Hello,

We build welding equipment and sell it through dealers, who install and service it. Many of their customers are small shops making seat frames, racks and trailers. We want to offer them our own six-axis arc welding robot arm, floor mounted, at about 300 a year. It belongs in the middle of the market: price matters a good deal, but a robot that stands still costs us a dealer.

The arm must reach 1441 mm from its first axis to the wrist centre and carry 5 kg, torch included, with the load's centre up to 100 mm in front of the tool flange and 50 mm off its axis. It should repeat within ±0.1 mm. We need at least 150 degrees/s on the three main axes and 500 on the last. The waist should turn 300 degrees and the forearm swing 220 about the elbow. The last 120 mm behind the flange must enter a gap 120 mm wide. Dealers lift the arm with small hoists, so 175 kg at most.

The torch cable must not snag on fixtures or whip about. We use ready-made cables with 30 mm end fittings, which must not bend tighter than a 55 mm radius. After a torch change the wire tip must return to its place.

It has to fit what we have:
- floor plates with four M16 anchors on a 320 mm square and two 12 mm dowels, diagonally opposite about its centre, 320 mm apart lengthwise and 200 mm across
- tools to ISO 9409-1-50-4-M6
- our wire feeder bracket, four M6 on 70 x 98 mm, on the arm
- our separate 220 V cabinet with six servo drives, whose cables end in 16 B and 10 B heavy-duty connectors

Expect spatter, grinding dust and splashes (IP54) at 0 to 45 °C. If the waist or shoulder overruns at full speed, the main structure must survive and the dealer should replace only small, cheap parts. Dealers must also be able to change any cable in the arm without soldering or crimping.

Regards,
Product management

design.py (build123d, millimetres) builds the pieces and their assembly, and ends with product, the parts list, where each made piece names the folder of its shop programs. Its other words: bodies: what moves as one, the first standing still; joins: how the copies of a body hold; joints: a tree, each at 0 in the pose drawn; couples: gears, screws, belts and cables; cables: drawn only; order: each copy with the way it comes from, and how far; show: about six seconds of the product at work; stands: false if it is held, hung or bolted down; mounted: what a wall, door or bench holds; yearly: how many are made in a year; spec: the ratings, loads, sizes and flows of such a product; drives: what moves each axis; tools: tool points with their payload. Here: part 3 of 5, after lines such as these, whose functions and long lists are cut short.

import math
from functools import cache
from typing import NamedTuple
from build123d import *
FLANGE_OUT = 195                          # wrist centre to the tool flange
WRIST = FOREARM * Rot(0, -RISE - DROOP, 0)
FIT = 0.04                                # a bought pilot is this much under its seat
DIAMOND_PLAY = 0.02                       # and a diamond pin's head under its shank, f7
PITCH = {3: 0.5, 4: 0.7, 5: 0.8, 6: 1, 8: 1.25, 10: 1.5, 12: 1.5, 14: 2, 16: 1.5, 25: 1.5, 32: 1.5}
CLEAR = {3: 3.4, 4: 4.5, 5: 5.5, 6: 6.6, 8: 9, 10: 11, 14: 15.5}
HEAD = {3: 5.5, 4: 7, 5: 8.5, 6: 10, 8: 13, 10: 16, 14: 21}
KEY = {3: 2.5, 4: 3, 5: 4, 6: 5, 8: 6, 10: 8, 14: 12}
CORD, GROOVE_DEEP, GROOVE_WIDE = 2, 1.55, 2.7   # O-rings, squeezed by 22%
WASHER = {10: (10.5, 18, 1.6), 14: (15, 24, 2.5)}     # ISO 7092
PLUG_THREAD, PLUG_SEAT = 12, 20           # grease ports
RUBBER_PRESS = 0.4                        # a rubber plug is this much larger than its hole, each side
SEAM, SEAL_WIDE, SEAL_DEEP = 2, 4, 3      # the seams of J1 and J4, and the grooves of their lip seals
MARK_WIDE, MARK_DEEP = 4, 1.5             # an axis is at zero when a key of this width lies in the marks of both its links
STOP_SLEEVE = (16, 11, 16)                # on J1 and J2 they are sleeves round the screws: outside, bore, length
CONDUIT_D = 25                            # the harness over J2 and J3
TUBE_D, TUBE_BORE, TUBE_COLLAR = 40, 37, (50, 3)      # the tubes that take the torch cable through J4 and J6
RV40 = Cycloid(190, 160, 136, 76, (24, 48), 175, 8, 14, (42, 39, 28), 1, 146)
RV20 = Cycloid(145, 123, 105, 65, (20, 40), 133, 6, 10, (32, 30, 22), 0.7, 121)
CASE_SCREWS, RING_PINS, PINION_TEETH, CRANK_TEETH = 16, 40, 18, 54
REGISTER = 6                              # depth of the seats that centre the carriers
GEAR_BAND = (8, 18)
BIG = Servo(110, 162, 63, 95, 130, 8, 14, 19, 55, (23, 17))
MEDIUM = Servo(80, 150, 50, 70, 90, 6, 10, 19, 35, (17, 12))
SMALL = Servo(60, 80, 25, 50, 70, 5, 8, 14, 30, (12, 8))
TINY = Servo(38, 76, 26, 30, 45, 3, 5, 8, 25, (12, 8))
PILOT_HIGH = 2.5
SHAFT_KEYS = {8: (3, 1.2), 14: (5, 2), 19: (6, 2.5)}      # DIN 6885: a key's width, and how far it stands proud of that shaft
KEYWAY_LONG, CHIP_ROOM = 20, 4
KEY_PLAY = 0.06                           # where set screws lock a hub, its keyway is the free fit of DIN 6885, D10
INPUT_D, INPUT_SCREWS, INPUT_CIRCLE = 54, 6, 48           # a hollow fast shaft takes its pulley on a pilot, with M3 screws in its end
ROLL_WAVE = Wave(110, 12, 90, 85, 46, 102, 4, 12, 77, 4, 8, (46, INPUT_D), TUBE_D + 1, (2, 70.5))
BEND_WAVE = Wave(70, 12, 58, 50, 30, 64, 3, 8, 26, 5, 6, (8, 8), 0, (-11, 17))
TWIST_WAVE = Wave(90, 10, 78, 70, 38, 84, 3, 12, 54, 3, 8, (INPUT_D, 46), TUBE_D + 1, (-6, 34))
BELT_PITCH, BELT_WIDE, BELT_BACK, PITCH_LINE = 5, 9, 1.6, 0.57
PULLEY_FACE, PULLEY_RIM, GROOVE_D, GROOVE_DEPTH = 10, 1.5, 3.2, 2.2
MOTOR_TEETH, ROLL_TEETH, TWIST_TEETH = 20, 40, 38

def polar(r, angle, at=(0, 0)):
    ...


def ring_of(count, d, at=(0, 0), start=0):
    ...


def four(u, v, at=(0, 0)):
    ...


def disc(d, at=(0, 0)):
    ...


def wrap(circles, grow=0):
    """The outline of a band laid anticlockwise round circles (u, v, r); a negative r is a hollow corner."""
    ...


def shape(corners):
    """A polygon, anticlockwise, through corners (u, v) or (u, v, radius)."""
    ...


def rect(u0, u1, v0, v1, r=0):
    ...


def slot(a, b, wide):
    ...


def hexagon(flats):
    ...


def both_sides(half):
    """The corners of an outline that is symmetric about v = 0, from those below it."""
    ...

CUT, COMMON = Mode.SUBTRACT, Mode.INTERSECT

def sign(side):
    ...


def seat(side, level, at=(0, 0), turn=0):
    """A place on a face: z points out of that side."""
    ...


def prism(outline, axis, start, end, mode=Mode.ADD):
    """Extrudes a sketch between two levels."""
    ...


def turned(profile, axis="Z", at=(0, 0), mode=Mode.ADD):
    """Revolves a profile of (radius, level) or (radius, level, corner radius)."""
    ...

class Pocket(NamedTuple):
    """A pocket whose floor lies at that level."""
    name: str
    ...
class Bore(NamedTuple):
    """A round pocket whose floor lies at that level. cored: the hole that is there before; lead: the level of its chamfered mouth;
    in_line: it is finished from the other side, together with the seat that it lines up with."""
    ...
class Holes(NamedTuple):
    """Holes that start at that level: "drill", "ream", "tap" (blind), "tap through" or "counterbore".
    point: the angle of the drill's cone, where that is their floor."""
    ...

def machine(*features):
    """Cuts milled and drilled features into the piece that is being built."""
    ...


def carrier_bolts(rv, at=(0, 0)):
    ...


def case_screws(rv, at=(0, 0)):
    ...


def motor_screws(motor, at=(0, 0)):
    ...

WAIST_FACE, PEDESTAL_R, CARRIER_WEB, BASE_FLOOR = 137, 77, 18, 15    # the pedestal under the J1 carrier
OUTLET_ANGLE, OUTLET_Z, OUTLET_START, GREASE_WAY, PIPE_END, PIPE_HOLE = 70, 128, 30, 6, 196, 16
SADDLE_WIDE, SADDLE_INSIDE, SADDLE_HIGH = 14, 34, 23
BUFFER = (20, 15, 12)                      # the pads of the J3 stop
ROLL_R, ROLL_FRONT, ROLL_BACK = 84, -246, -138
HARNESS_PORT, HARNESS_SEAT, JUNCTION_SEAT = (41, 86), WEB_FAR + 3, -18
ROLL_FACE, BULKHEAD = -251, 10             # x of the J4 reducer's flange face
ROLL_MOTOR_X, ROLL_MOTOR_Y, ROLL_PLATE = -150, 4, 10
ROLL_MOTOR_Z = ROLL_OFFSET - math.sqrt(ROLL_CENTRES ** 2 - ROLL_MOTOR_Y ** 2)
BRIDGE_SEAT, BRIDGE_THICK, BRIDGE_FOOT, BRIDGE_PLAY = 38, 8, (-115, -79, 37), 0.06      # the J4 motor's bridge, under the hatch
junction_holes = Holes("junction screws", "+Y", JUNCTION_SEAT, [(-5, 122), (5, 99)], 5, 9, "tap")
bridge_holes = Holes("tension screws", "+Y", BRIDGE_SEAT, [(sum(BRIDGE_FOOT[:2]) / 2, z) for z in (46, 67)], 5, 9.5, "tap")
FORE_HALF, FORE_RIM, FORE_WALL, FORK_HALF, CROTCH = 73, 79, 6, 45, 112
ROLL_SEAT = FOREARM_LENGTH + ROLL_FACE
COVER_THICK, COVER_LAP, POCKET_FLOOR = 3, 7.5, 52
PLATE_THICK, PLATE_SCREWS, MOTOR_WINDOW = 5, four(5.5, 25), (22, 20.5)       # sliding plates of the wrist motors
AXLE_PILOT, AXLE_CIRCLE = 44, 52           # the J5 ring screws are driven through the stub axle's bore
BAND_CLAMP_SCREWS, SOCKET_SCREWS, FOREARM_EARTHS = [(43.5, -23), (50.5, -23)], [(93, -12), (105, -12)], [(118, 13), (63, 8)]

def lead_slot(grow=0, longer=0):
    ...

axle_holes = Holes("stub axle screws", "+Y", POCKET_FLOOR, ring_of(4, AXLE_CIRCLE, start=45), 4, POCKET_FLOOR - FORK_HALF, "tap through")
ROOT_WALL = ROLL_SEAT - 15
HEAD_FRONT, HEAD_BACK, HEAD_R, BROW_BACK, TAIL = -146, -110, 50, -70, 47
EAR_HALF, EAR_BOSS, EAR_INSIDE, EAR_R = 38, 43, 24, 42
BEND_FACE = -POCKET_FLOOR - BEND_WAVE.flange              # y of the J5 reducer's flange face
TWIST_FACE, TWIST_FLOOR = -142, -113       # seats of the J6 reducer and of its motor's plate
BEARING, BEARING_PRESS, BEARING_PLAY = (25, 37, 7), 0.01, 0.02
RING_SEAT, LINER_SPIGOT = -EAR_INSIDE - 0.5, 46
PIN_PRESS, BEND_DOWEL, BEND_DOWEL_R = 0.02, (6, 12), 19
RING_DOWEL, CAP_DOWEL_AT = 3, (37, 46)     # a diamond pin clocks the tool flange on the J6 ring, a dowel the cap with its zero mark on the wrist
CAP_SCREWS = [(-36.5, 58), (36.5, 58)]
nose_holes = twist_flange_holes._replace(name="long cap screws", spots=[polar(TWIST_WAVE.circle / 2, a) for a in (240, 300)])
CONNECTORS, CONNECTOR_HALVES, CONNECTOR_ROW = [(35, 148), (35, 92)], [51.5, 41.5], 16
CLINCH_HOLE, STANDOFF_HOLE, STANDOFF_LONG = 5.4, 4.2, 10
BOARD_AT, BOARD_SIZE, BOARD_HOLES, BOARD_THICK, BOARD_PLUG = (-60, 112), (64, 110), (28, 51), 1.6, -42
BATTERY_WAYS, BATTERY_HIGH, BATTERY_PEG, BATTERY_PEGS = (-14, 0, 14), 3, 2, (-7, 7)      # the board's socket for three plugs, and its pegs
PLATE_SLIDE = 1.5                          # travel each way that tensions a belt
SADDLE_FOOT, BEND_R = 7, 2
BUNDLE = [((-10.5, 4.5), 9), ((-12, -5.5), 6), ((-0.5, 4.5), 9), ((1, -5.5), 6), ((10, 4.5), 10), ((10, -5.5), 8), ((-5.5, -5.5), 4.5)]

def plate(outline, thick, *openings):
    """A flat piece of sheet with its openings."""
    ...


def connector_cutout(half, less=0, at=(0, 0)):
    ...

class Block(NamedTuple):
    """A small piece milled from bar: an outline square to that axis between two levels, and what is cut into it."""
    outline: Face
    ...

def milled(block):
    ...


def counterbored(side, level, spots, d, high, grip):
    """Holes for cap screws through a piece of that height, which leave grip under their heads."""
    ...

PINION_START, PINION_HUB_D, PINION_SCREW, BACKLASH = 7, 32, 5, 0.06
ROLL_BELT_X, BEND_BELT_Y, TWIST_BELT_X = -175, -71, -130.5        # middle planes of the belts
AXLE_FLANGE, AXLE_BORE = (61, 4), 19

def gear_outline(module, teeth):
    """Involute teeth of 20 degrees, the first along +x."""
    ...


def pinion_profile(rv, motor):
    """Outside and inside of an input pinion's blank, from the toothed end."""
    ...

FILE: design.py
def keyway_r(shaft_d):
    return shaft_d / 2 + SHAFT_KEYS[shaft_d][1] + 0.3


def keyway(shaft_d, play=0):
    """DIN 6885"""
    half = (SHAFT_KEYS[shaft_d][0] + play) / 2
    return rect(0, keyway_r(shaft_d), -half, half)


def pinion(rv, motor):
    outside, inside = pinion_profile(rv, motor)
    end, groove = outside[-1][1], outside[-1][1] - KEYWAY_LONG
    with BuildPart() as gear:
        turned(outside + inside[::-1])
        prism(Face(disc(40).outer_wire(), [gear_outline(rv.module, PINION_TEETH).outer_wire()]), "Z", PINION_START, outside[3][1], CUT)
        prism(disc(2 * keyway_r(motor.shaft_d) + 0.4), "Z", groove - CHIP_ROOM, groove, CUT)
        prism(keyway(motor.shaft_d), "Z", groove - 0.5, end, CUT)
    return gear.part


def make_large_pinion():
    return pinion(RV40, BIG)


def make_small_pinion():
    return pinion(RV20, MEDIUM)


class Pulley(NamedTuple):
    """An HTD 5M pulley. Heights count from the middle of its teeth; rim, hub and recess (each a diameter and a length) lie below.
    On a solid shaft it has a key, on a hollow one it is centred by its recess and bolted."""
    teeth: int
    bore: float
    hub: tuple = (0, 0)
    recess: tuple = (0, 0)
    set_screw: int = 0

    @property
    def r(self):
        return round(self.teeth * BELT_PITCH / 2 / math.pi - PITCH_LINE, 2)

    @property
    def keyed(self):
        return self.bore in SHAFT_KEYS

    @property
    def key_play(self):
        return KEY_PLAY if self.set_screw else 0

    @property
    def end(self):
        return -PULLEY_FACE / 2 - PULLEY_RIM - self.hub[1]

    @property
    def floor(self):
        return self.end + self.recess[1]

    @property
    def profile(self):
        top, under, rim_r, bore = PULLEY_FACE / 2, -PULLEY_FACE / 2 - PULLEY_RIM, round(self.r + 2), self.bore / 2
        hub_r, recess_r = self.hub[0] / 2, self.recess[0] / 2
        hub = [(hub_r, self.end), (hub_r, under)] if hub_r else []
        recess = [(recess_r + 0.4, self.end), (recess_r, self.end + 0.4), (recess_r, self.floor)] if recess_r else []
        return (hub + [(rim_r, under), (rim_r, -top), (self.r, -top), (self.r, top)],
                recess + [(bore + 0.4, self.floor), (bore, self.floor + 0.4), (bore, top - 0.4), (bore + 0.4, top)])

    @property
    def holes(self):
        """Bolt holes, or two set screws in the hub: one on the key, one square to it."""
        if not self.keyed:
            return [Holes("bolt holes", "+Z", PULLEY_FACE / 2, ring_of(INPUT_SCREWS, INPUT_CIRCLE), CLEAR[3], PULLEY_FACE / 2 - self.floor)]
        return [Holes("set screw", side, self.hub[0] / 2, [(0, self.end + self.hub[1] / 2)], self.set_screw, (self.hub[0] - self.bore) / 2 + 1,
                      "tap through") for side in ("+X", "+Y") if self.set_screw]


END_WASHER = (3.2, 12, 1.5)                # an end screw draws the J5 input pulley against its shaft's shoulder
WRIST_PULLEY = Pulley(MOTOR_TEETH, TINY.shaft_d, (20, 7), set_screw=3)
ROLL_MOTOR_PULLEY = Pulley(MOTOR_TEETH, SMALL.shaft_d, (28, 8), set_screw=4)
BEND_PULLEY = Pulley(MOTOR_TEETH, BEND_WAVE.shaft_ds[0], recess=(END_WASHER[1] + 0.5, 2))
ROLL_PULLEY = Pulley(ROLL_TEETH, ROLL_WAVE.bore, (60, 1.5), (INPUT_D, 2.5))
TWIST_PULLEY = ROLL_PULLEY._replace(teeth=TWIST_TEETH)


def pulley(p):
    outside, inside = p.profile
    groove = slot((p.r - GROOVE_DEPTH + GROOVE_D / 2, 0), (p.r + GROOVE_D, 0), GROOVE_D)
    with BuildPart() as wheel:
        turned(outside + inside[::-1])
        extrude([Pos(0, 0, -PULLEY_FACE / 2) * Rot(0, 0, 360 * k / p.teeth) * groove for k in range(p.teeth)], PULLEY_FACE, dir=(0, 0, 1), mode=CUT)
        if p.keyed:
            prism(keyway(p.bore, p.key_play), "Z", p.end, PULLEY_FACE / 2, CUT)
        machine(*p.holes)
    return wheel.part


def make_wrist_pulley():
    return pulley(WRIST_PULLEY)


def make_roll_motor_pulley():
    return pulley(ROLL_MOTOR_PULLEY)


def make_roll_pulley():
    return pulley(ROLL_PULLEY)


def make_bend_pulley():
    return pulley(BEND_PULLEY)


def make_twist_pulley():
    return pulley(TWIST_PULLEY)


def sliding_slots(side, level, spots, way, d, thick):
    """Slots through a plate, along which it slides to tension a belt."""
    return [Pocket("slot", side, level - sign(side) * (thick + 0.5), slot(polar(-PLATE_SLIDE, way, spot), polar(PLATE_SLIDE, way, spot), CLEAR[d]),
                   thick + 0.5) for spot in spots]


wrist_plate = Block(wrap(sorted([*[(*spot, 4.5) for spot in motor_screws(TINY)], *[(*spot, 5.5) for spot in four(6, 24.5)]],
                                key=lambda circle: math.atan2(circle[1], circle[0]))), "Z", 0, PLATE_THICK, [
    Bore("motor pilot", "+Z", -0.5, TINY.pilot_d, PLATE_THICK + 0.5, lead=PLATE_THICK),
    Holes("motor screws", "+Z", PLATE_THICK, motor_screws(TINY), TINY.screw, PLATE_THICK, "tap through"),
    *sliding_slots("+Z", PLATE_THICK, PLATE_SCREWS, 0, 4, PLATE_THICK)])


def make_wrist_motor_plate():
    """Spans the motor's window and leads its heat into the casting on both sides; it slides on four slots to tension the belt of J5 or J6."""
    return milled(wrist_plate)


BRIDGE_GROOVE, GROOVE_PLAY, BRIDGE_TOP, ROLL_PLATE_SCREWS = 2, 0.15, BRIDGE_SEAT + BRIDGE_THICK, (-16, 16)
ROLL_PLATE_EDGE = BRIDGE_SEAT + BRIDGE_GROOVE - ROLL_MOTOR_Y
roll_motor_holes = Holes("motor screws", "+Z", 0, motor_screws(SMALL), SMALL.screw, ROLL_PLATE, "tap through")
roll_plate = Block(rect(-SMALL.frame / 2, ROLL_PLATE_EDGE, -SMALL.frame / 2, SMALL.frame / 2, 2), "Z", -ROLL_PLATE, 0, [
    Bore("motor pilot", "+Z", -ROLL_PLATE - 0.5, SMALL.pilot_d, ROLL_PLATE + 0.5, lead=0), roll_motor_holes,
    Holes("bridge screws", "+X", ROLL_PLATE_EDGE, [(v, -ROLL_PLATE / 2) for v in ROLL_PLATE_SCREWS], 5, 11, "tap")])
bridge_screw_holes = Holes("plate screws", "+Y", BRIDGE_TOP, [(ROLL_MOTOR_X - ROLL_PLATE / 2, ROLL_MOTOR_Z + v) for v in ROLL_PLATE_SCREWS],
                           CLEAR[5], BRIDGE_THICK)
roll_bridge = Block(shape([(BRIDGE_FOOT[0], BRIDGE_FOOT[2], 6), (*BRIDGE_FOOT[1:], 6), (BRIDGE_FOOT[1], 90, 8), (-128, 132, 8), (-163, 132, 2),
                           (-163, 87, 2), (BRIDGE_FOOT[0], 87, 9)]), "Y", BRIDGE_SEAT, BRIDGE_TOP, [
    Pocket("groove for the motor plate", "-Y", BRIDGE_SEAT + BRIDGE_GROOVE,
           rect(ROLL_MOTOR_X - ROLL_PLATE - GROOVE_PLAY, ROLL_MOTOR_X, 80, 139, 4.5), BRIDGE_GROOVE),
    bridge_screw_holes, *sliding_slots("+Y", BRIDGE_TOP, bridge_holes.spots, 90, 5, BRIDGE_THICK)])


def make_roll_motor_plate():
    return milled(roll_plate)


def make_roll_motor_bridge():
    """Carries the J4 motor, and leaves belt and plugs open to the hand; it slides on two slots to tension the belt.
    Its foot runs between the walls of its guide, and the plate is set against the groove's wall on the motor's side before it is screwed down,
    so the motor's shaft stays within 0.15 degrees of J4."""
    return milled(roll_bridge)


TUBE_FRONT, TUBE_BACK = ROOT_WALL - ROLL_SEAT, ROLL_BACK + 8 - ROLL_FACE
tube_profile = ([(TUBE_D / 2 - 0.5, TUBE_FRONT), (TUBE_D / 2, TUBE_FRONT + 0.5), (TUBE_D / 2, -TUBE_COLLAR[1]), (TUBE_COLLAR[0] / 2, -TUBE_COLLAR[1]),
                 (TUBE_COLLAR[0] / 2, 0), (TUBE_D / 2, 0), (TUBE_D / 2, TUBE_BACK - 0.5), (TUBE_D / 2 - 0.5, TUBE_BACK)],
                [(TUBE_BORE / 2 + 0.5, TUBE_FRONT), (TUBE_BORE / 2, TUBE_FRONT + 2), (TUBE_BORE / 2, TUBE_BACK - 2), (TUBE_BORE / 2 + 0.5, TUBE_BACK)])


def make_guide_tube():
    """Turns with the forearm, and takes the torch cable alone through the fast hollow shaft of J4 and the roll cover."""
    with BuildPart() as tube:
        turned(tube_profile[0] + tube_profile[1][::-1])
    return tube.part


LINER_FLOOR, LINER_MOUTH, LINER_TIP = TWIST_FACE - TWIST_FLOOR, TWIST_FACE - HEAD_BACK - 5, TWIST_WAVE.length + 3.5
LINER_PRESS, LINER_COLLAR = 0.04, TUBE_COLLAR
liner_profile = ([(LINER_SPIGOT / 2 - 0.5, LINER_MOUTH), ((LINER_SPIGOT + LINER_PRESS) / 2, LINER_MOUTH + 0.5),
                  ((LINER_SPIGOT + LINER_PRESS) / 2, LINER_FLOOR), (LINER_COLLAR[0] / 2, LINER_FLOOR), (LINER_COLLAR[0] / 2, LINER_FLOOR + LINER_COLLAR[1]),
                  (TUBE_D / 2, LINER_FLOOR + LINER_COLLAR[1]), (TUBE_D / 2, LINER_TIP - 0.5), (TUBE_D / 2 - 0.5, LINER_TIP)],
                 [*[(TUBE_BORE / 2 + flare, LINER_MOUTH + deep) for flare, deep in ((3, 0), (1.4, 2.5), (0.4, 5.5), (0, 9))],
                  (TUBE_BORE / 2, LINER_TIP - 2), (TUBE_BORE / 2 + 0.5, LINER_TIP)])


def make_twist_liner():
    """Stands still in the fast hollow shaft of J6, and takes the torch cable from a bell mouth into the tool flange."""
    with BuildPart() as liner:
        turned(liner_profile[0] + liner_profile[1][::-1])
    return liner.part


# The far ear has no shoulder for the bearing, so that the J5 reducer alone places the wrist.
AXLE_SHOULDER, AXLE_END, AXLE_SEAT = EAR_BOSS - POCKET_FLOOR, EAR_BOSS - POCKET_FLOOR - BEARING[2] - 1, (BEARING[0] + BEARING_PRESS) / 2
AXLE_NECK = (14, 5)                        # radius and length of the shoulder, which touches the inner ring alone and carries the seal
axle_profile = ([(AXLE_SEAT - 0.5, AXLE_END), (AXLE_SEAT, AXLE_END + 0.5), (AXLE_SEAT, AXLE_SHOULDER), (AXLE_NECK[0], AXLE_SHOULDER),
                 (AXLE_NECK[0], AXLE_SHOULDER + AXLE_NECK[1]), (AXLE_PILOT / 2 - 0.5, AXLE_SHOULDER + AXLE_NECK[1]),
                 ((AXLE_PILOT - FIT) / 2, AXLE_SHOULDER + AXLE_NECK[1] + 0.5),
                 ((AXLE_PILOT - FIT) / 2, 0), (AXLE_FLANGE[0] / 2, 0), (AXLE_FLANGE[0] / 2, AXLE_FLANGE[1] - 0.5),
                 (AXLE_FLANGE[0] / 2 - 0.5, AXLE_FLANGE[1])],
                [(AXLE_BORE / 2 + 1, AXLE_END), (AXLE_BORE / 2, AXLE_END + 1), (AXLE_BORE / 2, AXLE_FLANGE[1] - 2),
                 (AXLE_BORE / 2 + 2, AXLE_FLANGE[1])])
axle_cuts = [Holes("screw holes", "+Z", AXLE_FLANGE[1], axle_holes.spots, CLEAR[4], AXLE_FLANGE[1])]


def make_stub_axle():
    with BuildPart() as axle:
        turned(axle_profile[0] + axle_profile[1][::-1])
        machine(*axle_cuts)
    return axle.part


# The tool flange's face is ISO 9409-1-50-4-M6: 63 h8 register, 6 H7 dowel hole; its recess is opened to the torch cable's way.
TWIST_RING = TWIST_FACE - TWIST_WAVE.length
FLANGE_D, FLANGE_DISC, FLANGE_HIGH, FLANGE_GRIP, SPIGOT = 70, 9, FLANGE_OUT + TWIST_RING, 9.5, (48, 3)
TOOL_CIRCLE, TOOL_REGISTER, TOOL_RECESS, TOOL_DOWEL, DOWEL_LONG = 50, 63, TUBE_BORE, 6, 10
TOOL_DOWEL_AT = (TOOL_CIRCLE / 2, 0)
# For tools that centre in the recess a loose steel ring comes in the box, 39 g6 outside, 31.5 H7 inside and 6.9 high. It is out while the torch
# cable runs through, and is not drawn
CENTRING_SEAT = (39, 7)                    # its seat's diameter, H7, and depth
RING_DOWEL_AT = (-TWIST_WAVE.ring_circle / 2, 0)
TWIST_ZERO = 5.5                           # J6 is at zero when a pin of 4 lies in the cap's groove and goes into the flange's rim at this height
LINER_ROOM = (TUBE_D / 2 + 0.2, LINER_TIP + 0.5 - TWIST_WAVE.length)
flange_profile = ([(SPIGOT[0] / 2 - 0.5, 0.2 - SPIGOT[1]), (SPIGOT[0] / 2, 0.7 - SPIGOT[1]), (SPIGOT[0] / 2, 0),
                   (FLANGE_D / 2, 0), (FLANGE_D / 2, FLANGE_DISC),
                   ((TOOL_REGISTER - FIT) / 2, FLANGE_DISC), ((TOOL_REGISTER - FIT) / 2, FLANGE_HIGH - 0.5), (TOOL_REGISTER / 2 - 0.5, FLANGE_HIGH)],
                  [(LINER_ROOM[0] + 0.5, 0.2 - SPIGOT[1]), (LINER_ROOM[0], 0.7 - SPIGOT[1]), LINER_ROOM, (TOOL_RECESS / 2, LINER_ROOM[1]),
                   (TOOL_RECESS / 2, FLANGE_HIGH - CENTRING_SEAT[1]), (CENTRING_SEAT[0] / 2, FLANGE_HIGH - CENTRING_SEAT[1]),
                   (CENTRING_SEAT[0] / 2, FLANGE_HIGH - 0.5), (CENTRING_SEAT[0] / 2 + 0.5, FLANGE_HIGH)])
twist_ring_spots = ring_of(TWIST_WAVE.ring_count, TWIST_WAVE.ring_circle, start=22.5)
tool_holes = Holes("tool screws", "+Z", FLANGE_HIGH, ring_of(4, TOOL_CIRCLE, start=45), 6, 9.5, "tap")
flange_cuts = [*counterbored("+Z", FLANGE_HIGH, twist_ring_spots, 3, FLANGE_HIGH, FLANGE_GRIP), tool_holes,
               Holes("dowel hole", "+Z", FLANGE_HIGH, [TOOL_DOWEL_AT], TOOL_DOWEL, 6, "ream"),
               Holes("ring dowel hole", "+Z", FLANGE_HIGH, [RING_DOWEL_AT], RING_DOWEL - PIN_PRESS / 2, FLANGE_HIGH + 1, "ream")]
flange_zero_hole = Holes("zero pin hole", "+X", FLANGE_D / 2, [(0, TWIST_ZERO)], MARK_WIDE, 6, "ream")


def make_tool_flange():
    with BuildPart() as flange:
        turned(flange_profile[0] + flange_profile[1][::-1])
        machine(*flange_cuts, flange_zero_hole)
    return flange.part


# ================================================================ wrist cap and torch bracket
CAP_PLATE, CAP_GRIP, CAP_BORE, CAP_ROOM = 5, 24.5, TWIST_WAVE.ring_d + 1, 9.5
CAP_STEPS = [(100, 31), (92, 37), (80, 41)]            # diameter and height of the nose's rings
CAP_MARK = TWIST_RING - TWIST_ZERO + MARK_WIDE / 2 - HEAD_FRONT       # floor of the groove for the zero pin
CAP_SECTION = [(0, 0, CAP_STEPS[0][0] / 2), (21.5, 60, 19), (-21.5, 60, 19)]
cap_cuts = [Bore("bore", "-X", 0.5, CAP_BORE, CAP_STEPS[-1][1] + 0.5, lead=-CAP_STEPS[-1][1]),
            Holes("counterbores", "-X", -CAP_STEPS[-1][1], nose_holes.spots, HEAD[3] + 0.5, CAP_STEPS[-1][1] - CAP_GRIP, "counterbore"),
            Pocket("zero mark", "-X", CAP_MARK, slot((CAP_BORE / 2 - 2, 0), (CAP_STEPS[-1][0] / 2 + 2, 0), MARK_WIDE), CAP_STEPS[-1][1] + CAP_MARK),
            Bore("room for the flange screws", "+X", -CAP_ROOM, TWIST_WAVE.flange_d + 0.5, CAP_ROOM, cored=CAP_BORE),
            Bore("seat on the reducer", "+X", -CAP_ROOM - 11, TWIST_WAVE.body_d + 0.1, 11, cored=CAP_BORE, lead=-CAP_ROOM),
            Holes("screw holes", "+X", 0, CAP_SCREWS, CLEAR[3], CAP_PLATE),
            Holes("dowel hole", "+X", 0, [CAP_DOWEL_AT], RING_DOWEL + 0.02, CAP_PLATE, "ream"),
            Holes("long screw holes", "+X", -CAP_ROOM, nose_holes.spots, CLEAR[3], CAP_GRIP - CAP_ROOM)]


def make_wrist_cap():
    """Bedded in liquid gasket. With it off, a straight key reaches the tension screws of J6 beside the reducer"""
    with BuildPart() as cap:
        prism(wrap(CAP_SECTION), "X", -CAP_PLATE, 0)
        for d, high in CAP_STEPS:
            prism(disc(d), "X", -high, 0)
        machine(*cap_cuts)
    return cap.part

TOOL = WRIST * Pos(-FLANGE_OUT, 0, 0)
MOUNT_D, MOUNT_BORE, MOUNT_BACK, MOUNT_FRONT, MOUNT_WEB = 72, 44, 5.5, -33, 6
TONGUE_HALF, TONGUE_TOP, TONGUE_LOW, TONGUE_END = 15, -23, -32.5, -89
SLIDE_THICK, SLIDE_ENDS, SLIDE_GRIP = 10, (-144, -43), 4.5
CLAMP_ENDS, CLAMP_R, TORCH_D, SLIT, CLAMP_EAR = (-139, -93), 22, 34, 2, (31, 9)
TONGUE = rect(-TONGUE_HALF, TONGUE_HALF, TONGUE_LOW, TONGUE_TOP, 1)

tongue_holes = Holes("slide screws", "-Z", TONGUE_LOW, [(-55, 0), (-78, 0)], 5, TONGUE_TOP - TONGUE_LOW, "tap through")
clamp_foot_holes = Holes("slide screws", "-Z", TONGUE_LOW, [(-104, 0), (-128, 0)], 5, 9, "tap")
pinch_holes = Holes("pinch screws", "+Z", -SLIT / 2, [(u, 26) for u, _ in clamp_foot_holes.spots], 4, 13, "tap through")
# A dowel and a diamond pin in each joint of the bracket, and a key pin for the torch, bring the wire's tip back to its place
SLIDE_PIN, KEY_PIN, KEY_TIP = (4, 10), (4, 16), 15
tongue_pins = Holes("dowel holes", "-Z", TONGUE_LOW, [(-47, 10), (-85, -10)], SLIDE_PIN[0], SLIDE_PIN[1] / 2 + 0.5, "ream")
clamp_pins = tongue_pins._replace(spots=[(-97, 10), (-135, -10)])
SLIDE_PINS = [[Plane((*spot, TONGUE_LOW), x_dir=Vector(pins.spots[0]) - Vector(pins.spots[1]), z_dir=(0, 0, 1)).location for spot in pins.spots]
              for pins in (tongue_pins, clamp_pins)]      # each diamond pin is relieved toward its dowel
key_pin_hole = Holes("key pin hole", "-Z", TONGUE_LOW, [(sum(CLAMP_ENDS) / 2, 0)], KEY_PIN[0] - PIN_PRESS, -TONGUE_LOW - KEY_TIP, "ream")
mount_notches = Holes("notches for screw heads and dowel", "-X", MOUNT_FRONT, [*tool_holes.spots, TOOL_DOWEL_AT], HEAD[6] + 1,
                      -MOUNT_FRONT - MOUNT_WEB, "counterbore")
mount_cuts = [Bore("bore", "-X", -MOUNT_WEB, MOUNT_BORE, -MOUNT_FRONT - MOUNT_WEB),
              Bore("cable bore", "+X", -MOUNT_WEB - 0.5, TOOL_RECESS, MOUNT_BACK + MOUNT_WEB + 0.5),
              Bore("register", "+X", 0, TOOL_REGISTER, MOUNT_BACK, cored=TOOL_RECESS, lead=MOUNT_BACK),
              Holes("tool screws", "+X", 0, tool_holes.spots, CLEAR[6], MOUNT_WEB),
              Holes("dowel hole", "+X", 0, [TOOL_DOWEL_AT], TOOL_DOWEL - PIN_PRESS, MOUNT_WEB, "ream")]
torch_slide = Block(rect(*SLIDE_ENDS, -TONGUE_HALF - 1, TONGUE_HALF + 1, 2), "Z", TONGUE_LOW - SLIDE_THICK, TONGUE_LOW,
                    [*counterbored("-Z", TONGUE_LOW - SLIDE_THICK, tongue_holes.spots + clamp_foot_holes.spots, 5, SLIDE_THICK, SLIDE_GRIP),
                     tongue_pins._replace(side="+Z", spots=tongue_pins.spots + clamp_pins.spots, d=SLIDE_PIN[0] - PIN_PRESS)])
torch_clamp = Block(wrap([(0, 0, CLAMP_R), (-22.5, -20, -6.5), (-15, TONGUE_LOW + 1, 1), (15, TONGUE_LOW + 1, 1),
                          (22.5, -20, -6.5), (CLAMP_EAR[0] - 2, 2 - CLAMP_EAR[1], 2),
                          (CLAMP_EAR[0] - 2, CLAMP_EAR[1] - 2, 2), (24.5, CLAMP_EAR[1] + 6.5, -6.5)]), "X", *CLAMP_ENDS,
                    [Bore("torch seat", "-X", CLAMP_ENDS[1] + 0.5, TORCH_D, CLAMP_ENDS[1] - CLAMP_ENDS[0] + 0.5, lead=CLAMP_ENDS[0]),
                     clamp_foot_holes, clamp_pins, key_pin_hole,
                     Holes("pinch screw holes", "+Z", CLAMP_EAR[1], pinch_holes.spots, CLEAR[4], CLAMP_EAR[1]), pinch_holes])


def make_torch_mount():
    with BuildPart() as mount:
        prism(disc(MOUNT_D), "X", MOUNT_FRONT, MOUNT_BACK)
        prism(TONGUE, "X", TONGUE_END, MOUNT_FRONT)
        machine(*mount_cuts, mount_notches, tongue_holes, tongue_pins)
    return mount.part


def make_torch_slide():
    return milled(torch_slide)


def make_torch_clamp():
    """A collar, slit on the far side, that two screws draw onto the torch."""
    with BuildPart() as clamp:
        add(milled(torch_clamp))
        prism(rect(0, CLAMP_EAR[0] + 1, -SLIT / 2, SLIT / 2), "X", *CLAMP_ENDS, CUT)
    return clamp.part


# ================================================================ bought parts
def revolved(profile, axis="Z"):
    with BuildPart() as part:
        turned(profile, axis)
    return part.part


def ring(inner, outer, low, high):
    return revolved([(inner / 2, low), (outer / 2, low), (outer / 2, high), (inner / 2, high)])


def thread(d, start, end, male=False, pitch=None):
    return {"male": male, "d": d, "pitch": pitch or PITCH[d], "from": list(start), "to": list(end)}


@cache
def screw(standard, d, length):
    """ISO4762 cap screws, ISO7380 button screws and ISO4026 set screws."""
    r, tip = d / 2, min(0.12 * d, 0.6)
    rim, high = (0.95 * d, 0.55 * d) if standard == "ISO7380" else (HEAD[d] / 2, d)
    head, top, flats = {"ISO4762": ([(r, 0), (rim, 0), (rim, 0.9 * high), (rim - 0.1 * d, high), (0, high)], high, KEY[d]),
                        "ISO7380": ([(r, 0), (rim, 0), (rim, 0.15 * high), (0.6 * rim, high, 0.7 * d), (0, high)], high, 0.62 * d),
                        "ISO4026": ([(r, 0), (0, 0)], 0, d / 2)}[standard]
    with BuildPart() as part:
        turned([(0, -length), (r - tip, -length), (r, tip - length), *head])
        prism(hexagon(flats), "Z", top - 0.55 * (top or d), top, CUT)
    return part.part


def make_nut():
    """ISO 7040 M6, with a nylon insert"""
    with BuildPart() as nut:
        prism(hexagon(10), "Z", 0, 5.2)
        turned([(0, 5.2), (4.7, 5.2), (4, 7), (0, 7)])
        prism(disc(6), "Z", 0, 7, CUT)
    return nut.part


# Each earth wire ends in a ring terminal under a screw of its own, which a toothed washer locks
TOOTHED, TERMINAL = {4: (8, 0.5), 5: (10, 0.6), 6: (11, 0.7)}, 0.8      # DIN 6798 A: outside, thickness


@cache
def earth_screw(d, length):
    """A cap screw with a captive toothed washer, which stands on z = 0; the teeth are left out"""
    outside, thick = TOOTHED[d]
    with BuildPart() as part:
        add(Pos(0, 0, thick) * screw("ISO4762", d, length))
        prism(disc(outside), "Z", 0, thick)
    return part.part


def barrel_end(d):
    """Where the wire leaves a ring terminal, along z: flat from an M4, upright from the larger ones."""
    return seat("+X", 15, (0, 2.6)) if d == 4 else Pos(d + 4, 0, 13)


@cache
def terminal(d):
    with BuildPart() as lug:
        prism(wrap([(0, 0, d), (d + 0.5, 0, 2)]), "Z", 0, TERMINAL)
        prism(rect(d + 1.2, d + 2.4, -1, 1), "Z", 0, 2 if d == 4 else 5)
        add(barrel_end(d) * Solid.make_cylinder(2.5 if d == 4 else 3, 9, Plane.XY.reverse()))
        prism(disc(d + 0.3), "Z", 0, TERMINAL, CUT)
    return lug.part


def make_clinch_nut():
    return revolved([(2, -0.9), (CLINCH_HOLE / 2, -0.9), (CLINCH_HOLE / 2, 0), (3.95, 0), (3.95, 2), (2, 2)])


def make_standoff():
    return ring(3, STANDOFF_HOLE, 0, STANDOFF_LONG)


def dowel(d, length):
    r, tip = d / 2, d / 10
    return revolved([(0, 0), (r - tip, 0), (r, tip), (r, length - tip), (r - tip, length), (0, length)])


def diamond_pin(d, length):
    """A dowel whose upper half is ground to a sliding fit and relieved along x, down to two lands a third as wide:
    it places a piece along y alone"""
    with BuildPart() as pin:
        add(dowel(d, length))
        add(ring(d - DIAMOND_PLAY, 2 * d, length / 2, length), mode=CUT)
        prism(disc(2 * d) - shape(both_sides([(-0.375 * d, 0), (0, -0.85 * d), (0.375 * d, 0)])), "Z", length / 2, length, CUT)
    return pin.part


def make_stop_sleeve():
    outside, bore, long = STOP_SLEEVE
    r = outside / 2
    return revolved([(bore / 2, 0), (r - 0.6, 0), (r, 0.6), (r, long - 0.6), (r - 0.6, long), (bore / 2, long)])


def half_in(places, length):
    """Places of dowels that reach half their length into each of two pieces."""
    return [place * Pos(0, 0, -length / 2) for place in places]


def lip_seal(r):
    """Sits in a groove whose inner wall has that radius; its lip crosses the seam and presses on the other link"""
    inner, outer, touch = r - 0.25, r + SEAL_WIDE + 0.25, SEAM + 0.2
    return revolved([(r, -SEAL_DEEP), (r + SEAL_WIDE, -SEAL_DEEP), (outer, 0.5 - SEAL_DEEP), (outer, 0.3), (outer + 2.5, touch), (outer + 1.3, touch),
                     (inner, 0.3), (inner, 0.5 - SEAL_DEEP)])


def make_bend_seal():
    """Grips the stub axle's shoulder; its lip presses on the far ear, round the bearing"""
    r, back = AXLE_NECK
    return revolved([(r - 0.25, 1.5), (r + 2, 1.5), (r + 5.7, -0.2), (r + 7, -0.2), (r + 4, 2), (r + 4, back), (r - 0.25, back)])


def o_ring(bore):
    with BuildPart() as part:
        Torus((bore + CORD) / 2, CORD / 2)
    return part.part


def groove_d(seat_d):
    """The bore of an O-ring that seals in a seat of that diameter."""
    return seat_d - 3


def washer(d):
    bore, outside, thick = WASHER[d]
    return ring(bore, outside, 0, thick)


def make_screw_plug():
    """M12 x 1.5, with a seal under its head"""
    with BuildPart() as plug:
        turned([(0, -8), (5.4, -8), (6, -7.4), (6, 0), (8.5, 0), (8.5, 3), (0, 3)])
        prism(hexagon(6), "Z", -3, 3, CUT)
    return plug.part


def make_vent():
    with BuildPart() as vent:
        turned([(0, -9), (8, -9), (8, 0), (9, 0), (9, 13, 1.5), (0, 13)])
        prism(hexagon(20), "Z", 0, 6)
        prism(disc(8), "Z", -9, 9, CUT)
        prism(disc(7), "Z", 10, 13, CUT)      # its membrane lies in this recess
    return vent.part


def make_conduit_cap():
    with BuildPart() as cap:
        turned([(12, -8), (16, -8), (16, 0), (21, 0), (21, 24), (24, 24), (24, 56, 7), (12, 56), (12, 50), (0, 50), (0, 46), (12, 46)])
        prism(hexagon(43) - disc(24), "Z", 0, 14)
    return cap.part


def make_breather():
    with BuildPart() as breather:
        turned([(0, -7), (5.4, -7), (6, -6.4), (6, 0), (7.5, 0), (7.5, 1.5), (0, 1.5)])
        prism(hexagon(6), "Z", -3, 1.5, CUT)
    return breather.part


def make_stop_buffer():
    u, v, thick = BUFFER
    return plate(rect(-u / 2, u / 2, -v / 2, v / 2, 1), thick)


# Place and size of the trunks in the conduit, and of the four leads and the earth wire that go to the wrist
TRUNKS = [((-4, 0), 10), ((5.5, 0), 8)]
LEADS = list(zip(ring_of(5, 8.2), (4.5, 4.5, 4.5, 4.5, 3.5)))
FITTING_HIGH, FITTING_FLOOR, HOLDER_WIDE, HOLDER_AXIS = 24, 7, 20, 19


def make_conduit_fitting():
    """Latches on the conduit's ribs; its insert seals and grips the two trunks. Fitting and conduit are in halves that close round the trunks,
    so a trunk's plug has only the port to pass, beside the other trunk"""
    r = CONDUIT_D / 2
    with BuildPart() as fitting:
        turned([(0, -8), (r - 0.6, -8), (r, -7.4), (r, 0), (r + 2, 0), (r + 2, FITTING_FLOOR), (r + 3.5, FITTING_FLOOR), (r + 3.5, FITTING_HIGH, 1.5),
                (r, FITTING_HIGH), (r, FITTING_FLOOR), (0, FITTING_FLOOR)])
        prism(hexagon(29.2), "Z", 0, FITTING_FLOOR - 1)
        for at, d in TRUNKS:
            prism(disc(d, at), "Z", -8, FITTING_FLOOR, CUT)
    return fitting.part


def make_conduit_holder():
    """Clips round the conduit's ribs"""
    half = CONDUIT_D / 2 + 3.5
    with BuildPart() as holder:
        prism(shape([(-half, 0), (half, 0), (half, HOLDER_AXIS + half, 12), (-half, HOLDER_AXIS + half, 12)]), "X", -HOLDER_WIDE / 2, HOLDER_WIDE / 2)
        prism(disc(CONDUIT_D, (0, HOLDER_AXIS)), "X", -HOLDER_WIDE, HOLDER_WIDE, CUT)
        machine(*counterbored("+Z", HOLDER_AXIS + half, [(0, 0)], 5, HOLDER_AXIS + half, 3))
    return holder.part


def plug_grommet(ways):
    """Pressed into its hole, it grips what passes through it"""
    r = PIPE_HOLE / 2
    with BuildPart() as grommet:
        turned([(0, -8), (r - 0.6, -8), (r + RUBBER_PRESS, -6), (r + RUBBER_PRESS, 0), (r + 1, 0), (r + 1, 1), (0, 1)])
        for at, d in ways:
            prism(disc(d, at), "Z", -8, 1, CUT)
    return grommet.part


def make_lead_grommet():
    """Closes the forearm's slot round the five leads, once their plugs are through"""
    with BuildPart() as grommet:
        prism(lead_slot(-0.5), "Z", -8, -6)
        prism(lead_slot(RUBBER_PRESS), "Z", -6, 0)
        prism(lead_slot(RUBBER_PRESS, 1.5), "Z", 0, 1)
        for at, d in LEADS:
            prism(disc(d, at), "Z", -8, 1, CUT)
    return grommet.part


def sheet_grommet(hole, thick, ways):
    r = hole / 2
    with BuildPart() as grommet:
        turned([(0, 1), (r - 2, 1), (r - 2, -2), (r - 0.5, -2), (r + 1, 0), (r, 0), (r, thick), (r + 3, thick), (r + 3, thick + 2, 1), (0, thick + 2)])
        for at, d in ways:
            prism(disc(d, at), "Z", 0, thick + 2, CUT)
    return grommet.part


PIPE_LONG = PIPE_END - PEDESTAL_R - 3


def make_grease_pipe():
    """Extension with a male and a female thread"""
    with BuildPart() as pipe:
        turned([(0, -8), (5.4, -8), (6, -7.4), (6, PIPE_LONG), (0, PIPE_LONG)])
        prism(hexagon(17), "Z", PIPE_LONG - 14, PIPE_LONG)
        prism(disc(GREASE_WAY), "Z", -8, PIPE_LONG, CUT)
        prism(disc(PLUG_THREAD), "Z", PIPE_LONG - 12, PIPE_LONG, CUT)
    return pipe.part


def make_cable_insert():
    """Fills a saddle, a little over its height"""
    half, high = SADDLE_INSIDE / 2, SADDLE_HIGH + 2 * RUBBER_PRESS
    with BuildPart() as insert:
        prism(shape([(-half, 0), (half, 0), (half, high, BEND_R), (-half, high, BEND_R)]), "Y", -SADDLE_WIDE / 2, SADDLE_WIDE / 2)
        for (out, up), d in BUNDLE:
            prism(disc(d, (out, SADDLE_HIGH / 2 + up)), "Y", -SADDLE_WIDE, SADDLE_WIDE, CUT)
    return insert.part


def stopper(hole, long):
    r = hole / 2
    return revolved([(0, -long), (r - 0.3, -long), (r + RUBBER_PRESS, 2 - long), (r + RUBBER_PRESS, 0), (0, 0)])


def base_connector(half, columns):
    """A Han B bulkhead housing with its insert"""
    with BuildPart() as housing:
        add(plate(rect(-half - 5, half + 5, -21.5, 21.5, 4), 4, *[disc(CLEAR[4], spot) for spot in four(half, CONNECTOR_ROW)]))
        prism(rect(5 - half, half - 5, -21.5, 21.5, 5), "Z", 4, 29)
        prism(rect(9.5 - half, half - 9.5, -17, 17, 3), "Z", 14, 29, CUT)
        prism(connector_cutout(half, 1), "Z", -10, 0)
        with Locations((0, 0, 14)), GridLocations(7.5, 7, columns, 4):
            Cylinder(1.25, 10, align=(Align.CENTER, Align.CENTER, Align.MIN))
    return housing.part


# The leads of J3 and J4 are moulded into the junction; the two trunks and the leads of J5 and J6 plug into it, facing the hatch
JUNCTION = [(-20, 79, 3), (54, 79, 3), (54, 88, 3), (21, 139, 3), (-20, 139, 3)]
JUNCTION_TOP, JUNCTION_SOCKET, TRUNK_SOCKETS, BAND_SOCKET, PLUG_LONG = JUNCTION_SEAT + 10, 12, (12, 9), 7, 13
JUNCTION_SOCKETS = [*[(spot, JUNCTION_SOCKET) for spot in four(8.5, 8.5, junction_holes.spots[0])], *zip([(44, 87), (29, 86)], TRUNK_SOCKETS)]
# The J6 leads end in a socket in the forearm's far pocket, which the wrist's two flat bands plug into
WRIST_SOCKET, WRIST_SOCKET_WAYS = (88, 110, -30, -17), [(60, -23.5), (72, -23.5)]


def make_junction():
    with BuildPart() as block:
        prism(shape(JUNCTION), "Y", JUNCTION_SEAT, JUNCTION_TOP)
        for spot, socket in JUNCTION_SOCKETS:
            prism(disc(socket, spot), "Y", JUNCTION_TOP, JUNCTION_TOP + socket_high(socket))
        machine(*counterbored("+Y", JUNCTION_TOP, junction_holes.spots, 5, JUNCTION_TOP - JUNCTION_SEAT, 4))
    return block.part


def make_battery_socket():
    """Pressed onto the battery board; it takes the battery plugs of the three encoder cables in the base"""
    with BuildPart() as block:
        prism(rect(-20, 20, -5, 5, 1), "Z", 0, BATTERY_HIGH)
        for u in BATTERY_WAYS:
            prism(disc(BAND_SOCKET, (u, 0)), "Z", BATTERY_HIGH, BATTERY_HIGH + socket_high(BAND_SOCKET))
        for u in BATTERY_PEGS:
            prism(disc(BATTERY_PEG, (u, 0)), "Z", -BOARD_THICK, 0)
    return block.part


def make_wrist_socket():
    with BuildPart() as block:
        prism(rect(*WRIST_SOCKET, 1), "Y", POCKET_FLOOR, FORE_RIM - 1)
        prism(rect(*WRIST_SOCKET[:3], SOCKET_SCREWS[0][1] + 5, 1), "Y", POCKET_FLOOR, POCKET_FLOOR + 3)
        for spot in WRIST_SOCKET_WAYS:
            prism(disc(BAND_SOCKET, spot), "X", WRIST_SOCKET[0] - socket_high(BAND_SOCKET), WRIST_SOCKET[0])
        machine(Holes("screw holes", "+Y", POCKET_FLOOR + 3, SOCKET_SCREWS, CLEAR[3], 3))
    return block.part


@cache
def straight_plug(socket):
    """Slim, so that it can be drawn through the links: 3 wider than its socket."""
    r, deep = socket / 2, socket_high(socket) - 0.5
    return revolved([(0, 0), (r, 0), (r, -deep), (r + 1.5, -deep), (r + 1.5, 7), (r - 0.5, PLUG_LONG), (0, PLUG_LONG)])


def make_bearing_ring(outer):
    bore, outside, wide = BEARING
    return ring(28.9, outside, 0, wide) - ring(28, 33.2, 0, 0.3) - ring(28, 33.2, wide - 0.3, wide) if outer else ring(bore, 28.8, 0, wide)


# ---------------------------------------------------------------- cycloidal reducers
# Their discs, ring pins, rollers and lip seal are left out
def crank_spots(rv):
    return [(0, s * rv.module * (PINION_TEETH + CRANK_TEETH) / 2) for s in (1, -1)]


def carrier_outline(rv, gap=0):
    """Output flange, the waist that the cycloid discs fill, and the hold flange, with a main bearing at each step."""
    r, step = rv.output_d / 2 + gap, 0.12 * rv.length
    gear_reach = crank_spots(rv)[0][1] + rv.module * (CRANK_TEETH / 2 + 1)
    start = GEAR_BAND[1] - (rv.output_d / 2 - gear_reach - 1)
    return [(r, start), (r - step, start + step), (r - step, rv.length - start - step), (r, rv.length - start)]


def groove(r, z):
    return [(r, z - GROOVE_WIDE / 2), (r - GROOVE_DEEP, z - GROOVE_WIDE / 2), (r - GROOVE_DEEP, z + GROOVE_WIDE / 2), (r, z + GROOVE_WIDE / 2)]


@cache
def cycloid_case(rv):
    pilot, rim, bore, (low, high) = (rv.pilot_d - FIT) / 2, rv.flange_d / 2, rv.output_d / 2 + 0.05, rv.flange
    front, back = REGISTER + 1, rv.length - 4
    with BuildPart() as case:
        turned([(bore, front), (pilot, front), (pilot, low), (rim, low), (rim, high), (pilot, high), *groove(pilot, high + 6),
                (pilot, back - 1), (pilot - 1, back), (bore, back), *carrier_outline(rv, 0.05)[::-1]])
        machine(Holes("case screws", "+Z", high, case_screws(rv), CLEAR[rv.screw], high - low))
    return case.part


def crank_profile(rv, gap=0):
    journal, cam = 9 * rv.module + gap, 13 * rv.module + gap
    return [(0, GEAR_BAND[1]), (journal, GEAR_BAND[1]), (journal, 28 - gap), (cam, 28 - gap), (cam, rv.length - 22 + gap),
            (journal, rv.length - 22 + gap), (journal, rv.length - 3 + gap), (0, rv.length - 3 + gap)]


@cache
def cycloid_carrier(rv):
    r = (rv.output_d - FIT) / 2
    with BuildPart() as carrier:
        turned([(13, 0), (r - 0.5, 0), (r, 0.5), *groove(r, REGISTER / 2), *carrier_outline(rv, -FIT / 2), (r, rv.length), (13, rv.length)])
        for spot in crank_spots(rv):
            prism(disc(rv.module * (CRANK_TEETH + 2) + 1.5, spot), "Z", 0, GEAR_BAND[1] + 1, CUT)
            turned(crank_profile(rv, 0.04), "Z", spot, CUT)
        machine(Holes("carrier bolts", "-Z", 0, carrier_bolts(rv), rv.bolt, 2 * rv.bolt, "tap through"))
    return carrier.part


@cache
def cycloid_crank(rv):
    with BuildPart() as crank:
        prism(Rot(0, 0, 90) * gear_outline(rv.module, CRANK_TEETH), "Z", *GEAR_BAND)
        turned(crank_profile(rv))
    return crank.part


# ---------------------------------------------------------------- strain wave reducers
# Their teeth, rollers and seals are left out
def race(wave, gap=0):
    """The crossed roller bearing between flange and ring."""
    r, end = wave.body_d / 2 - 7 - gap, round(0.62 * wave.length)
    return [(r, end - 8), (r + 3, end - 5), (r, end - 2), (r, end + 10 * gap)]


def wave_ring_spots(wave):
    return ring_of(wave.ring_count, wave.ring_circle, start=22.5 if wave.bore else 0)


def wave_flange(wave):
    (r, end), shaft, rim, body = race(wave)[-1], wave.shaft_ds[0] / 2 + 0.04, (wave.flange_d - FIT) / 2, (wave.body_d - FIT) / 2
    with BuildPart() as part:
        turned([(shaft, 0), (rim, 0), (rim, wave.flange), (body, wave.flange), (body, end), *race(wave)[::-1], (r, 4), (shaft, 4)])
        machine(Holes("flange screws", "+Z", wave.flange, ring_of(wave.count, wave.circle), CLEAR[wave.screw], wave.flange))
    return part.part


def wave_ring(wave):
    (r, end), rim = race(wave, 0.05)[-1], (wave.ring_d - FIT) / 2
    bore = wave.shaft_ds[1] / 2 + 0.04 if wave.bore else 0
    with BuildPart() as part:
        turned([(r - 3, 5), (r, 5), *race(wave, 0.05), (rim, end), (rim, wave.length), (bore, wave.length), (bore, end), (r - 3, end)])
        machine(Holes("ring screws", "+Z", wave.length, wave_ring_spots(wave), wave.ring_screw, 9, "tap through"))
        if wave is TWIST_WAVE:
            machine(Bore("recess", "+Z", wave.length - SPIGOT[1], SPIGOT[0] + FIT, SPIGOT[1]),
                    Holes("dowel hole", "+Z", wave.length, [RING_DOWEL_AT], RING_DOWEL + 0.01, 6))
        if wave is BEND_WAVE:
            machine(Holes("dowel hole", "+Z", wave.length, [(0, -BEND_DOWEL_R)], BEND_DOWEL[0] + 0.01, BEND_DOWEL[1] / 2 + 1))
    return part.part


def shaft_key(shaft_d):
    wide, proud = SHAFT_KEYS[shaft_d]
    return rect(0, shaft_d / 2 + proud, (FIT - wide) / 2, (wide - FIT) / 2)


def input_holes(wave):
    """In the end of the fast shaft that carries the pulley."""
    side, level = ("-Z", wave.shaft[0]) if wave.shaft[0] < 0 else ("+Z", wave.shaft[1])
    return Holes("pulley screws", side, level, ring_of(INPUT_SCREWS, INPUT_CIRCLE) if wave.bore else [(0, 0)], 3, 9, "tap through")


def wave_generator(wave):
    (r, end), (near, far), (start, stop) = race(wave)[-1], ((d - FIT) / 2 for d in wave.shaft_ds), wave.shaft
    cam, top = r - 3.2, min(end + 0.4, stop - 0.1)
    with BuildPart() as part:
        turned([(wave.bore / 2, start), (near, start), (near, 4.1), (near + 1.5, 4.1), (near + 1.5, 8), (cam, 8), (cam, top),
                (far, top), (far, stop), (wave.bore / 2, stop)])
        if wave is BEND_WAVE:
            shoulder = BEND_BELT_Y + PULLEY_FACE / 2 - BEND_FACE
            prism(disc(wave.shaft_ds[0] + 4), "Z", shoulder, -0.3)
            prism(shaft_key(wave.shaft_ds[0]), "Z", start + 0.5, shoulder - 0.5)
        machine(input_holes(wave))
    return part.part


def threads_of(holes):
    return [thread(holes.d, place.position, (place * Pos(0, 0, -holes.depth)).position) for place in holes.places()]


def wave_threads(wave):
    return [thread(wave.ring_screw, (*spot, wave.length), (*spot, wave.length - 9)) for spot in wave_ring_spots(wave)]


# ---------------------------------------------------------------- servo motors
def motor_rooms(m):
    """Where stator, brake and encoder lie: outside diameter, start and end of each"""
    return [(0.8 * m.frame, m.flange + 6, round(0.68 * m.body)), (0.72 * m.frame, round(0.75 * m.body), m.body - 3),
            (0.6 * m.frame, m.body + 2, m.body + round(0.7 * m.cap))]


def socket_high(socket):
    return round(0.45 * socket)


def sockets(m):
    """The tops of the power and the encoder socket: at the side of the large motors, at the end of the small ones."""
    if m.large:
        return [seat("+X", m.frame / 2 + socket_high(socket) + pad, (0, z))
                for socket, pad, z in zip(m.sockets, (7, 0), (m.body - 17, m.body + m.cap / 2))]
    return [Pos(0, v, m.body + m.cap + socket_high(socket)) for socket, v in zip(m.sockets, (-9, 9))]


@cache
def motor_housing(m):
    half, notch = m.frame / 2, HEAD[m.screw] + 1.5
    with BuildPart() as housing:
        prism(rect(-half, half, -half, half, 0.07 * m.frame), "Z", 0, m.body)
        for u, v in motor_screws(m):
            prism(slot((u, v), (1.4 * u, 1.4 * v), notch), "Z", m.flange, m.body, CUT)
        turned([(0, m.body), (half - 1, m.body), (half - 1, m.body + m.cap, 0.2 * m.frame if m.large else 2), (0, m.body + m.cap)])
        prism(disc(m.pilot_d - FIT), "Z", -PILOT_HIGH, 0)
        for place, socket in zip(sockets(m), m.sockets):
            add(place * Solid.make_cylinder(socket / 2, socket_high(socket) + 9 * m.large, Plane.XY.reverse()))
        machine(Holes("flange screws", "+Z", m.flange, motor_screws(m), CLEAR[m.screw], m.flange))
        prism(disc(m.shaft_d + 0.04), "Z", -PILOT_HIGH, m.body + 3, CUT)
        for d, low, high in motor_rooms(m):
            prism(disc(d), "Z", low, high, CUT)
        if m.large:
            add(Solid.revolve(Plane.XZ * rect(m.pilot_d / 2 + 0.65, m.pilot_d / 2 + 0.65 + GROOVE_WIDE, 0, GROOVE_DEEP), 360, Axis.Z), mode=CUT)
    return housing.part


@cache
def motor_stator(m):
    d, low, high = motor_rooms(m)[0]
    return ring(0.46 * m.frame + 1, d, low + 4, high - 4)


@cache
def motor_brake(m):
    return ring(m.shaft_d + 0.2, *motor_rooms(m)[1])


@cache
def motor_encoder(m):
    d, low, high = motor_rooms(m)[2]
    return revolved([(m.shaft_d / 2 + 0.1, low), (d / 2, low), (d / 2, high - 2), (0, high - 2), (0, low + 9), (m.shaft_d / 2 + 0.1, low + 9)])


@cache
def motor_rotor(m):
    (_, low, high), r, magnets = motor_rooms(m)[0], (m.shaft_d - FIT / 2) / 2, 0.23 * m.frame
    with BuildPart() as rotor:
        turned([(0, -m.shaft), (r - 0.5, -m.shaft), (r, 0.5 - m.shaft), (r, low + 0.05), (r + 2, low + 0.05), (r + 2, low + 6), (magnets, low + 6),
                (magnets, high - 6), (r + 2, high - 6), (r + 2, high - 0.05), (r, high - 0.05), (r, m.body + 10), (0, m.body + 10)])
        if m.large:
            prism(shaft_key(m.shaft_d), "Z", -8 - KEYWAY_LONG, -10)
            machine(Holes("end screw", "-Z", -m.shaft, [(0, 0)], PINION_SCREW, 19, "tap through"))
        else:
            prism(shaft_key(m.shaft_d), "Z", 2 - m.shaft, 2 - m.shaft + KEYWAY_LONG)
    return rotor.part


def plug_outlet(socket):
    """Where the cable leaves an angled plug."""
    d = socket + 5
    return Vector(0.62 * d, 0, 0.45 * d)


@cache
def plug(socket):
    d, outlet, deep = socket + 5, plug_outlet(socket), socket_high(socket) - 0.5
    with BuildPart() as part:
        turned([(0, 0), (socket / 2, 0), (socket / 2, -deep), (d / 2, -deep), (d / 2, 0.85 * d, 0.1 * d), (0, 0.85 * d)])
        prism(disc(0.55 * d, (0, outlet.Z)), "X", 0, outlet.X)
    return part.part


def socket_thread(place, socket):
    return thread(socket, place.position, (place * Pos(0, 0, -socket_high(socket))).position, True, 1)


def belt(small, large, centres):
    """Lies on the tips of both pulleys, the first at the origin and the second along x; its teeth are left out"""
    wheels = [(0, 0, small.r), (centres, 0, large.r)]
    with BuildPart() as band:
        prism(Face(wrap(wheels, BELT_BACK).outer_wire(), [wrap(wheels).outer_wire()]), "Z", -BELT_WIDE / 2, BELT_WIDE / 2)
    return band.part


# ---------------------------------------------------------------- torch
TORCH_BACK, TORCH_FRONT, COLLAR_END, NUT_END, BEND_START = -77, -210, -226, -251, -269
NECK_D, NECK_BEND_R, NECK_ANGLE, NECK_END, HOLDER_LONG, NOZZLE_LONG = 16, 70, 30, 28, 26, 74
NOZZLE = Pos(BEND_START, 0, -NECK_BEND_R) * Rot(0, -NECK_ANGLE, 0) * Pos(-NECK_END, 0, NECK_BEND_R)


def make_torch_body():
    r = (TORCH_D - FIT) / 2
    with BuildPart() as torch:
        turned([(3, TORCH_FRONT), (17, TORCH_FRONT), (19, TORCH_FRONT + 6), (19, -194), (17.5, -192), (17.5, -158),
                (18.5, -157), (18.5, CLAMP_ENDS[0] - 1),
                (r, CLAMP_ENDS[0]), (r, CLAMP_ENDS[1] + 4), (15, CLAMP_ENDS[1] + 5), (15, TORCH_BACK, 3), (8, TORCH_BACK),
                (8, TORCH_BACK - 12), (3, TORCH_BACK - 12)], "X")
        prism(rect(-191, -158, 10, 27, 2), "Y", -9, 9)       # wire inching switch
        for x in (-203, -199, -153, -147):                   # grooves to grip it by
            prism(disc(44) - disc(35.5), "X", x, x + 2, CUT)
        prism(rect(-KEY_PIN[0] / 2 - 0.01, KEY_PIN[0] / 2 + 0.01, -TORCH_D, 0.5 - KEY_TIP), "X", key_pin_hole.spots[0][0] - 4, TORCH_BACK, CUT)
    return torch.part


def make_torch_collar():
    return revolved([(3, COLLAR_END), (11, COLLAR_END), (11, COLLAR_END + 4), (16, COLLAR_END + 5), (16, TORCH_FRONT - 4),
                     (14, TORCH_FRONT - 3), (14, TORCH_FRONT), (3, TORCH_FRONT)], "X")


def make_neck_nut():
    return revolved([(NECK_D / 2, NUT_END), (11, NUT_END), (14, NUT_END + 4), (14, COLLAR_END - 2),
                     (12.5, COLLAR_END), (NECK_D / 2, COLLAR_END)], "X")


def make_torch_neck():
    with BuildPart() as neck:
        with BuildLine(Plane.XZ) as path:
            straight = Line((COLLAR_END, 0), (BEND_START, 0))
            bend = JernArc(straight @ 1, straight % 1, NECK_BEND_R, NECK_ANGLE)
            Line(bend @ 1, bend @ 1 + (bend % 1) * NECK_END)
        with BuildSketch(Plane.YZ.offset(COLLAR_END)):
            Circle(NECK_D / 2)
            Circle(3, mode=CUT)
        sweep(path=path.line)
    return neck.part


def make_nozzle_holder():
    return revolved([(3, -HOLDER_LONG - 36), (5, -HOLDER_LONG - 36), (5, -HOLDER_LONG - 14), (6.5, -HOLDER_LONG - 14),
                     (6.5, -HOLDER_LONG), (8, -HOLDER_LONG), (8, 0), (3, 0)], "X")


def make_contact_tip():
    start, end = -HOLDER_LONG - 36, 2 - HOLDER_LONG - NOZZLE_LONG
    return revolved([(0.6, end), (2, end), (4, end + 8), (4, start), (3, start), (3, start + 8), (0.6, start + 8)], "X")


def make_gas_nozzle():
    end = -HOLDER_LONG - NOZZLE_LONG
    return revolved([(6.5, end), (7.6, end), (8.2, end + 12), (8.2, -HOLDER_LONG), (6.5, -HOLDER_LONG)], "X")


# ================================================================ where everything sits
FLIP = Rot(180, 0, 0)
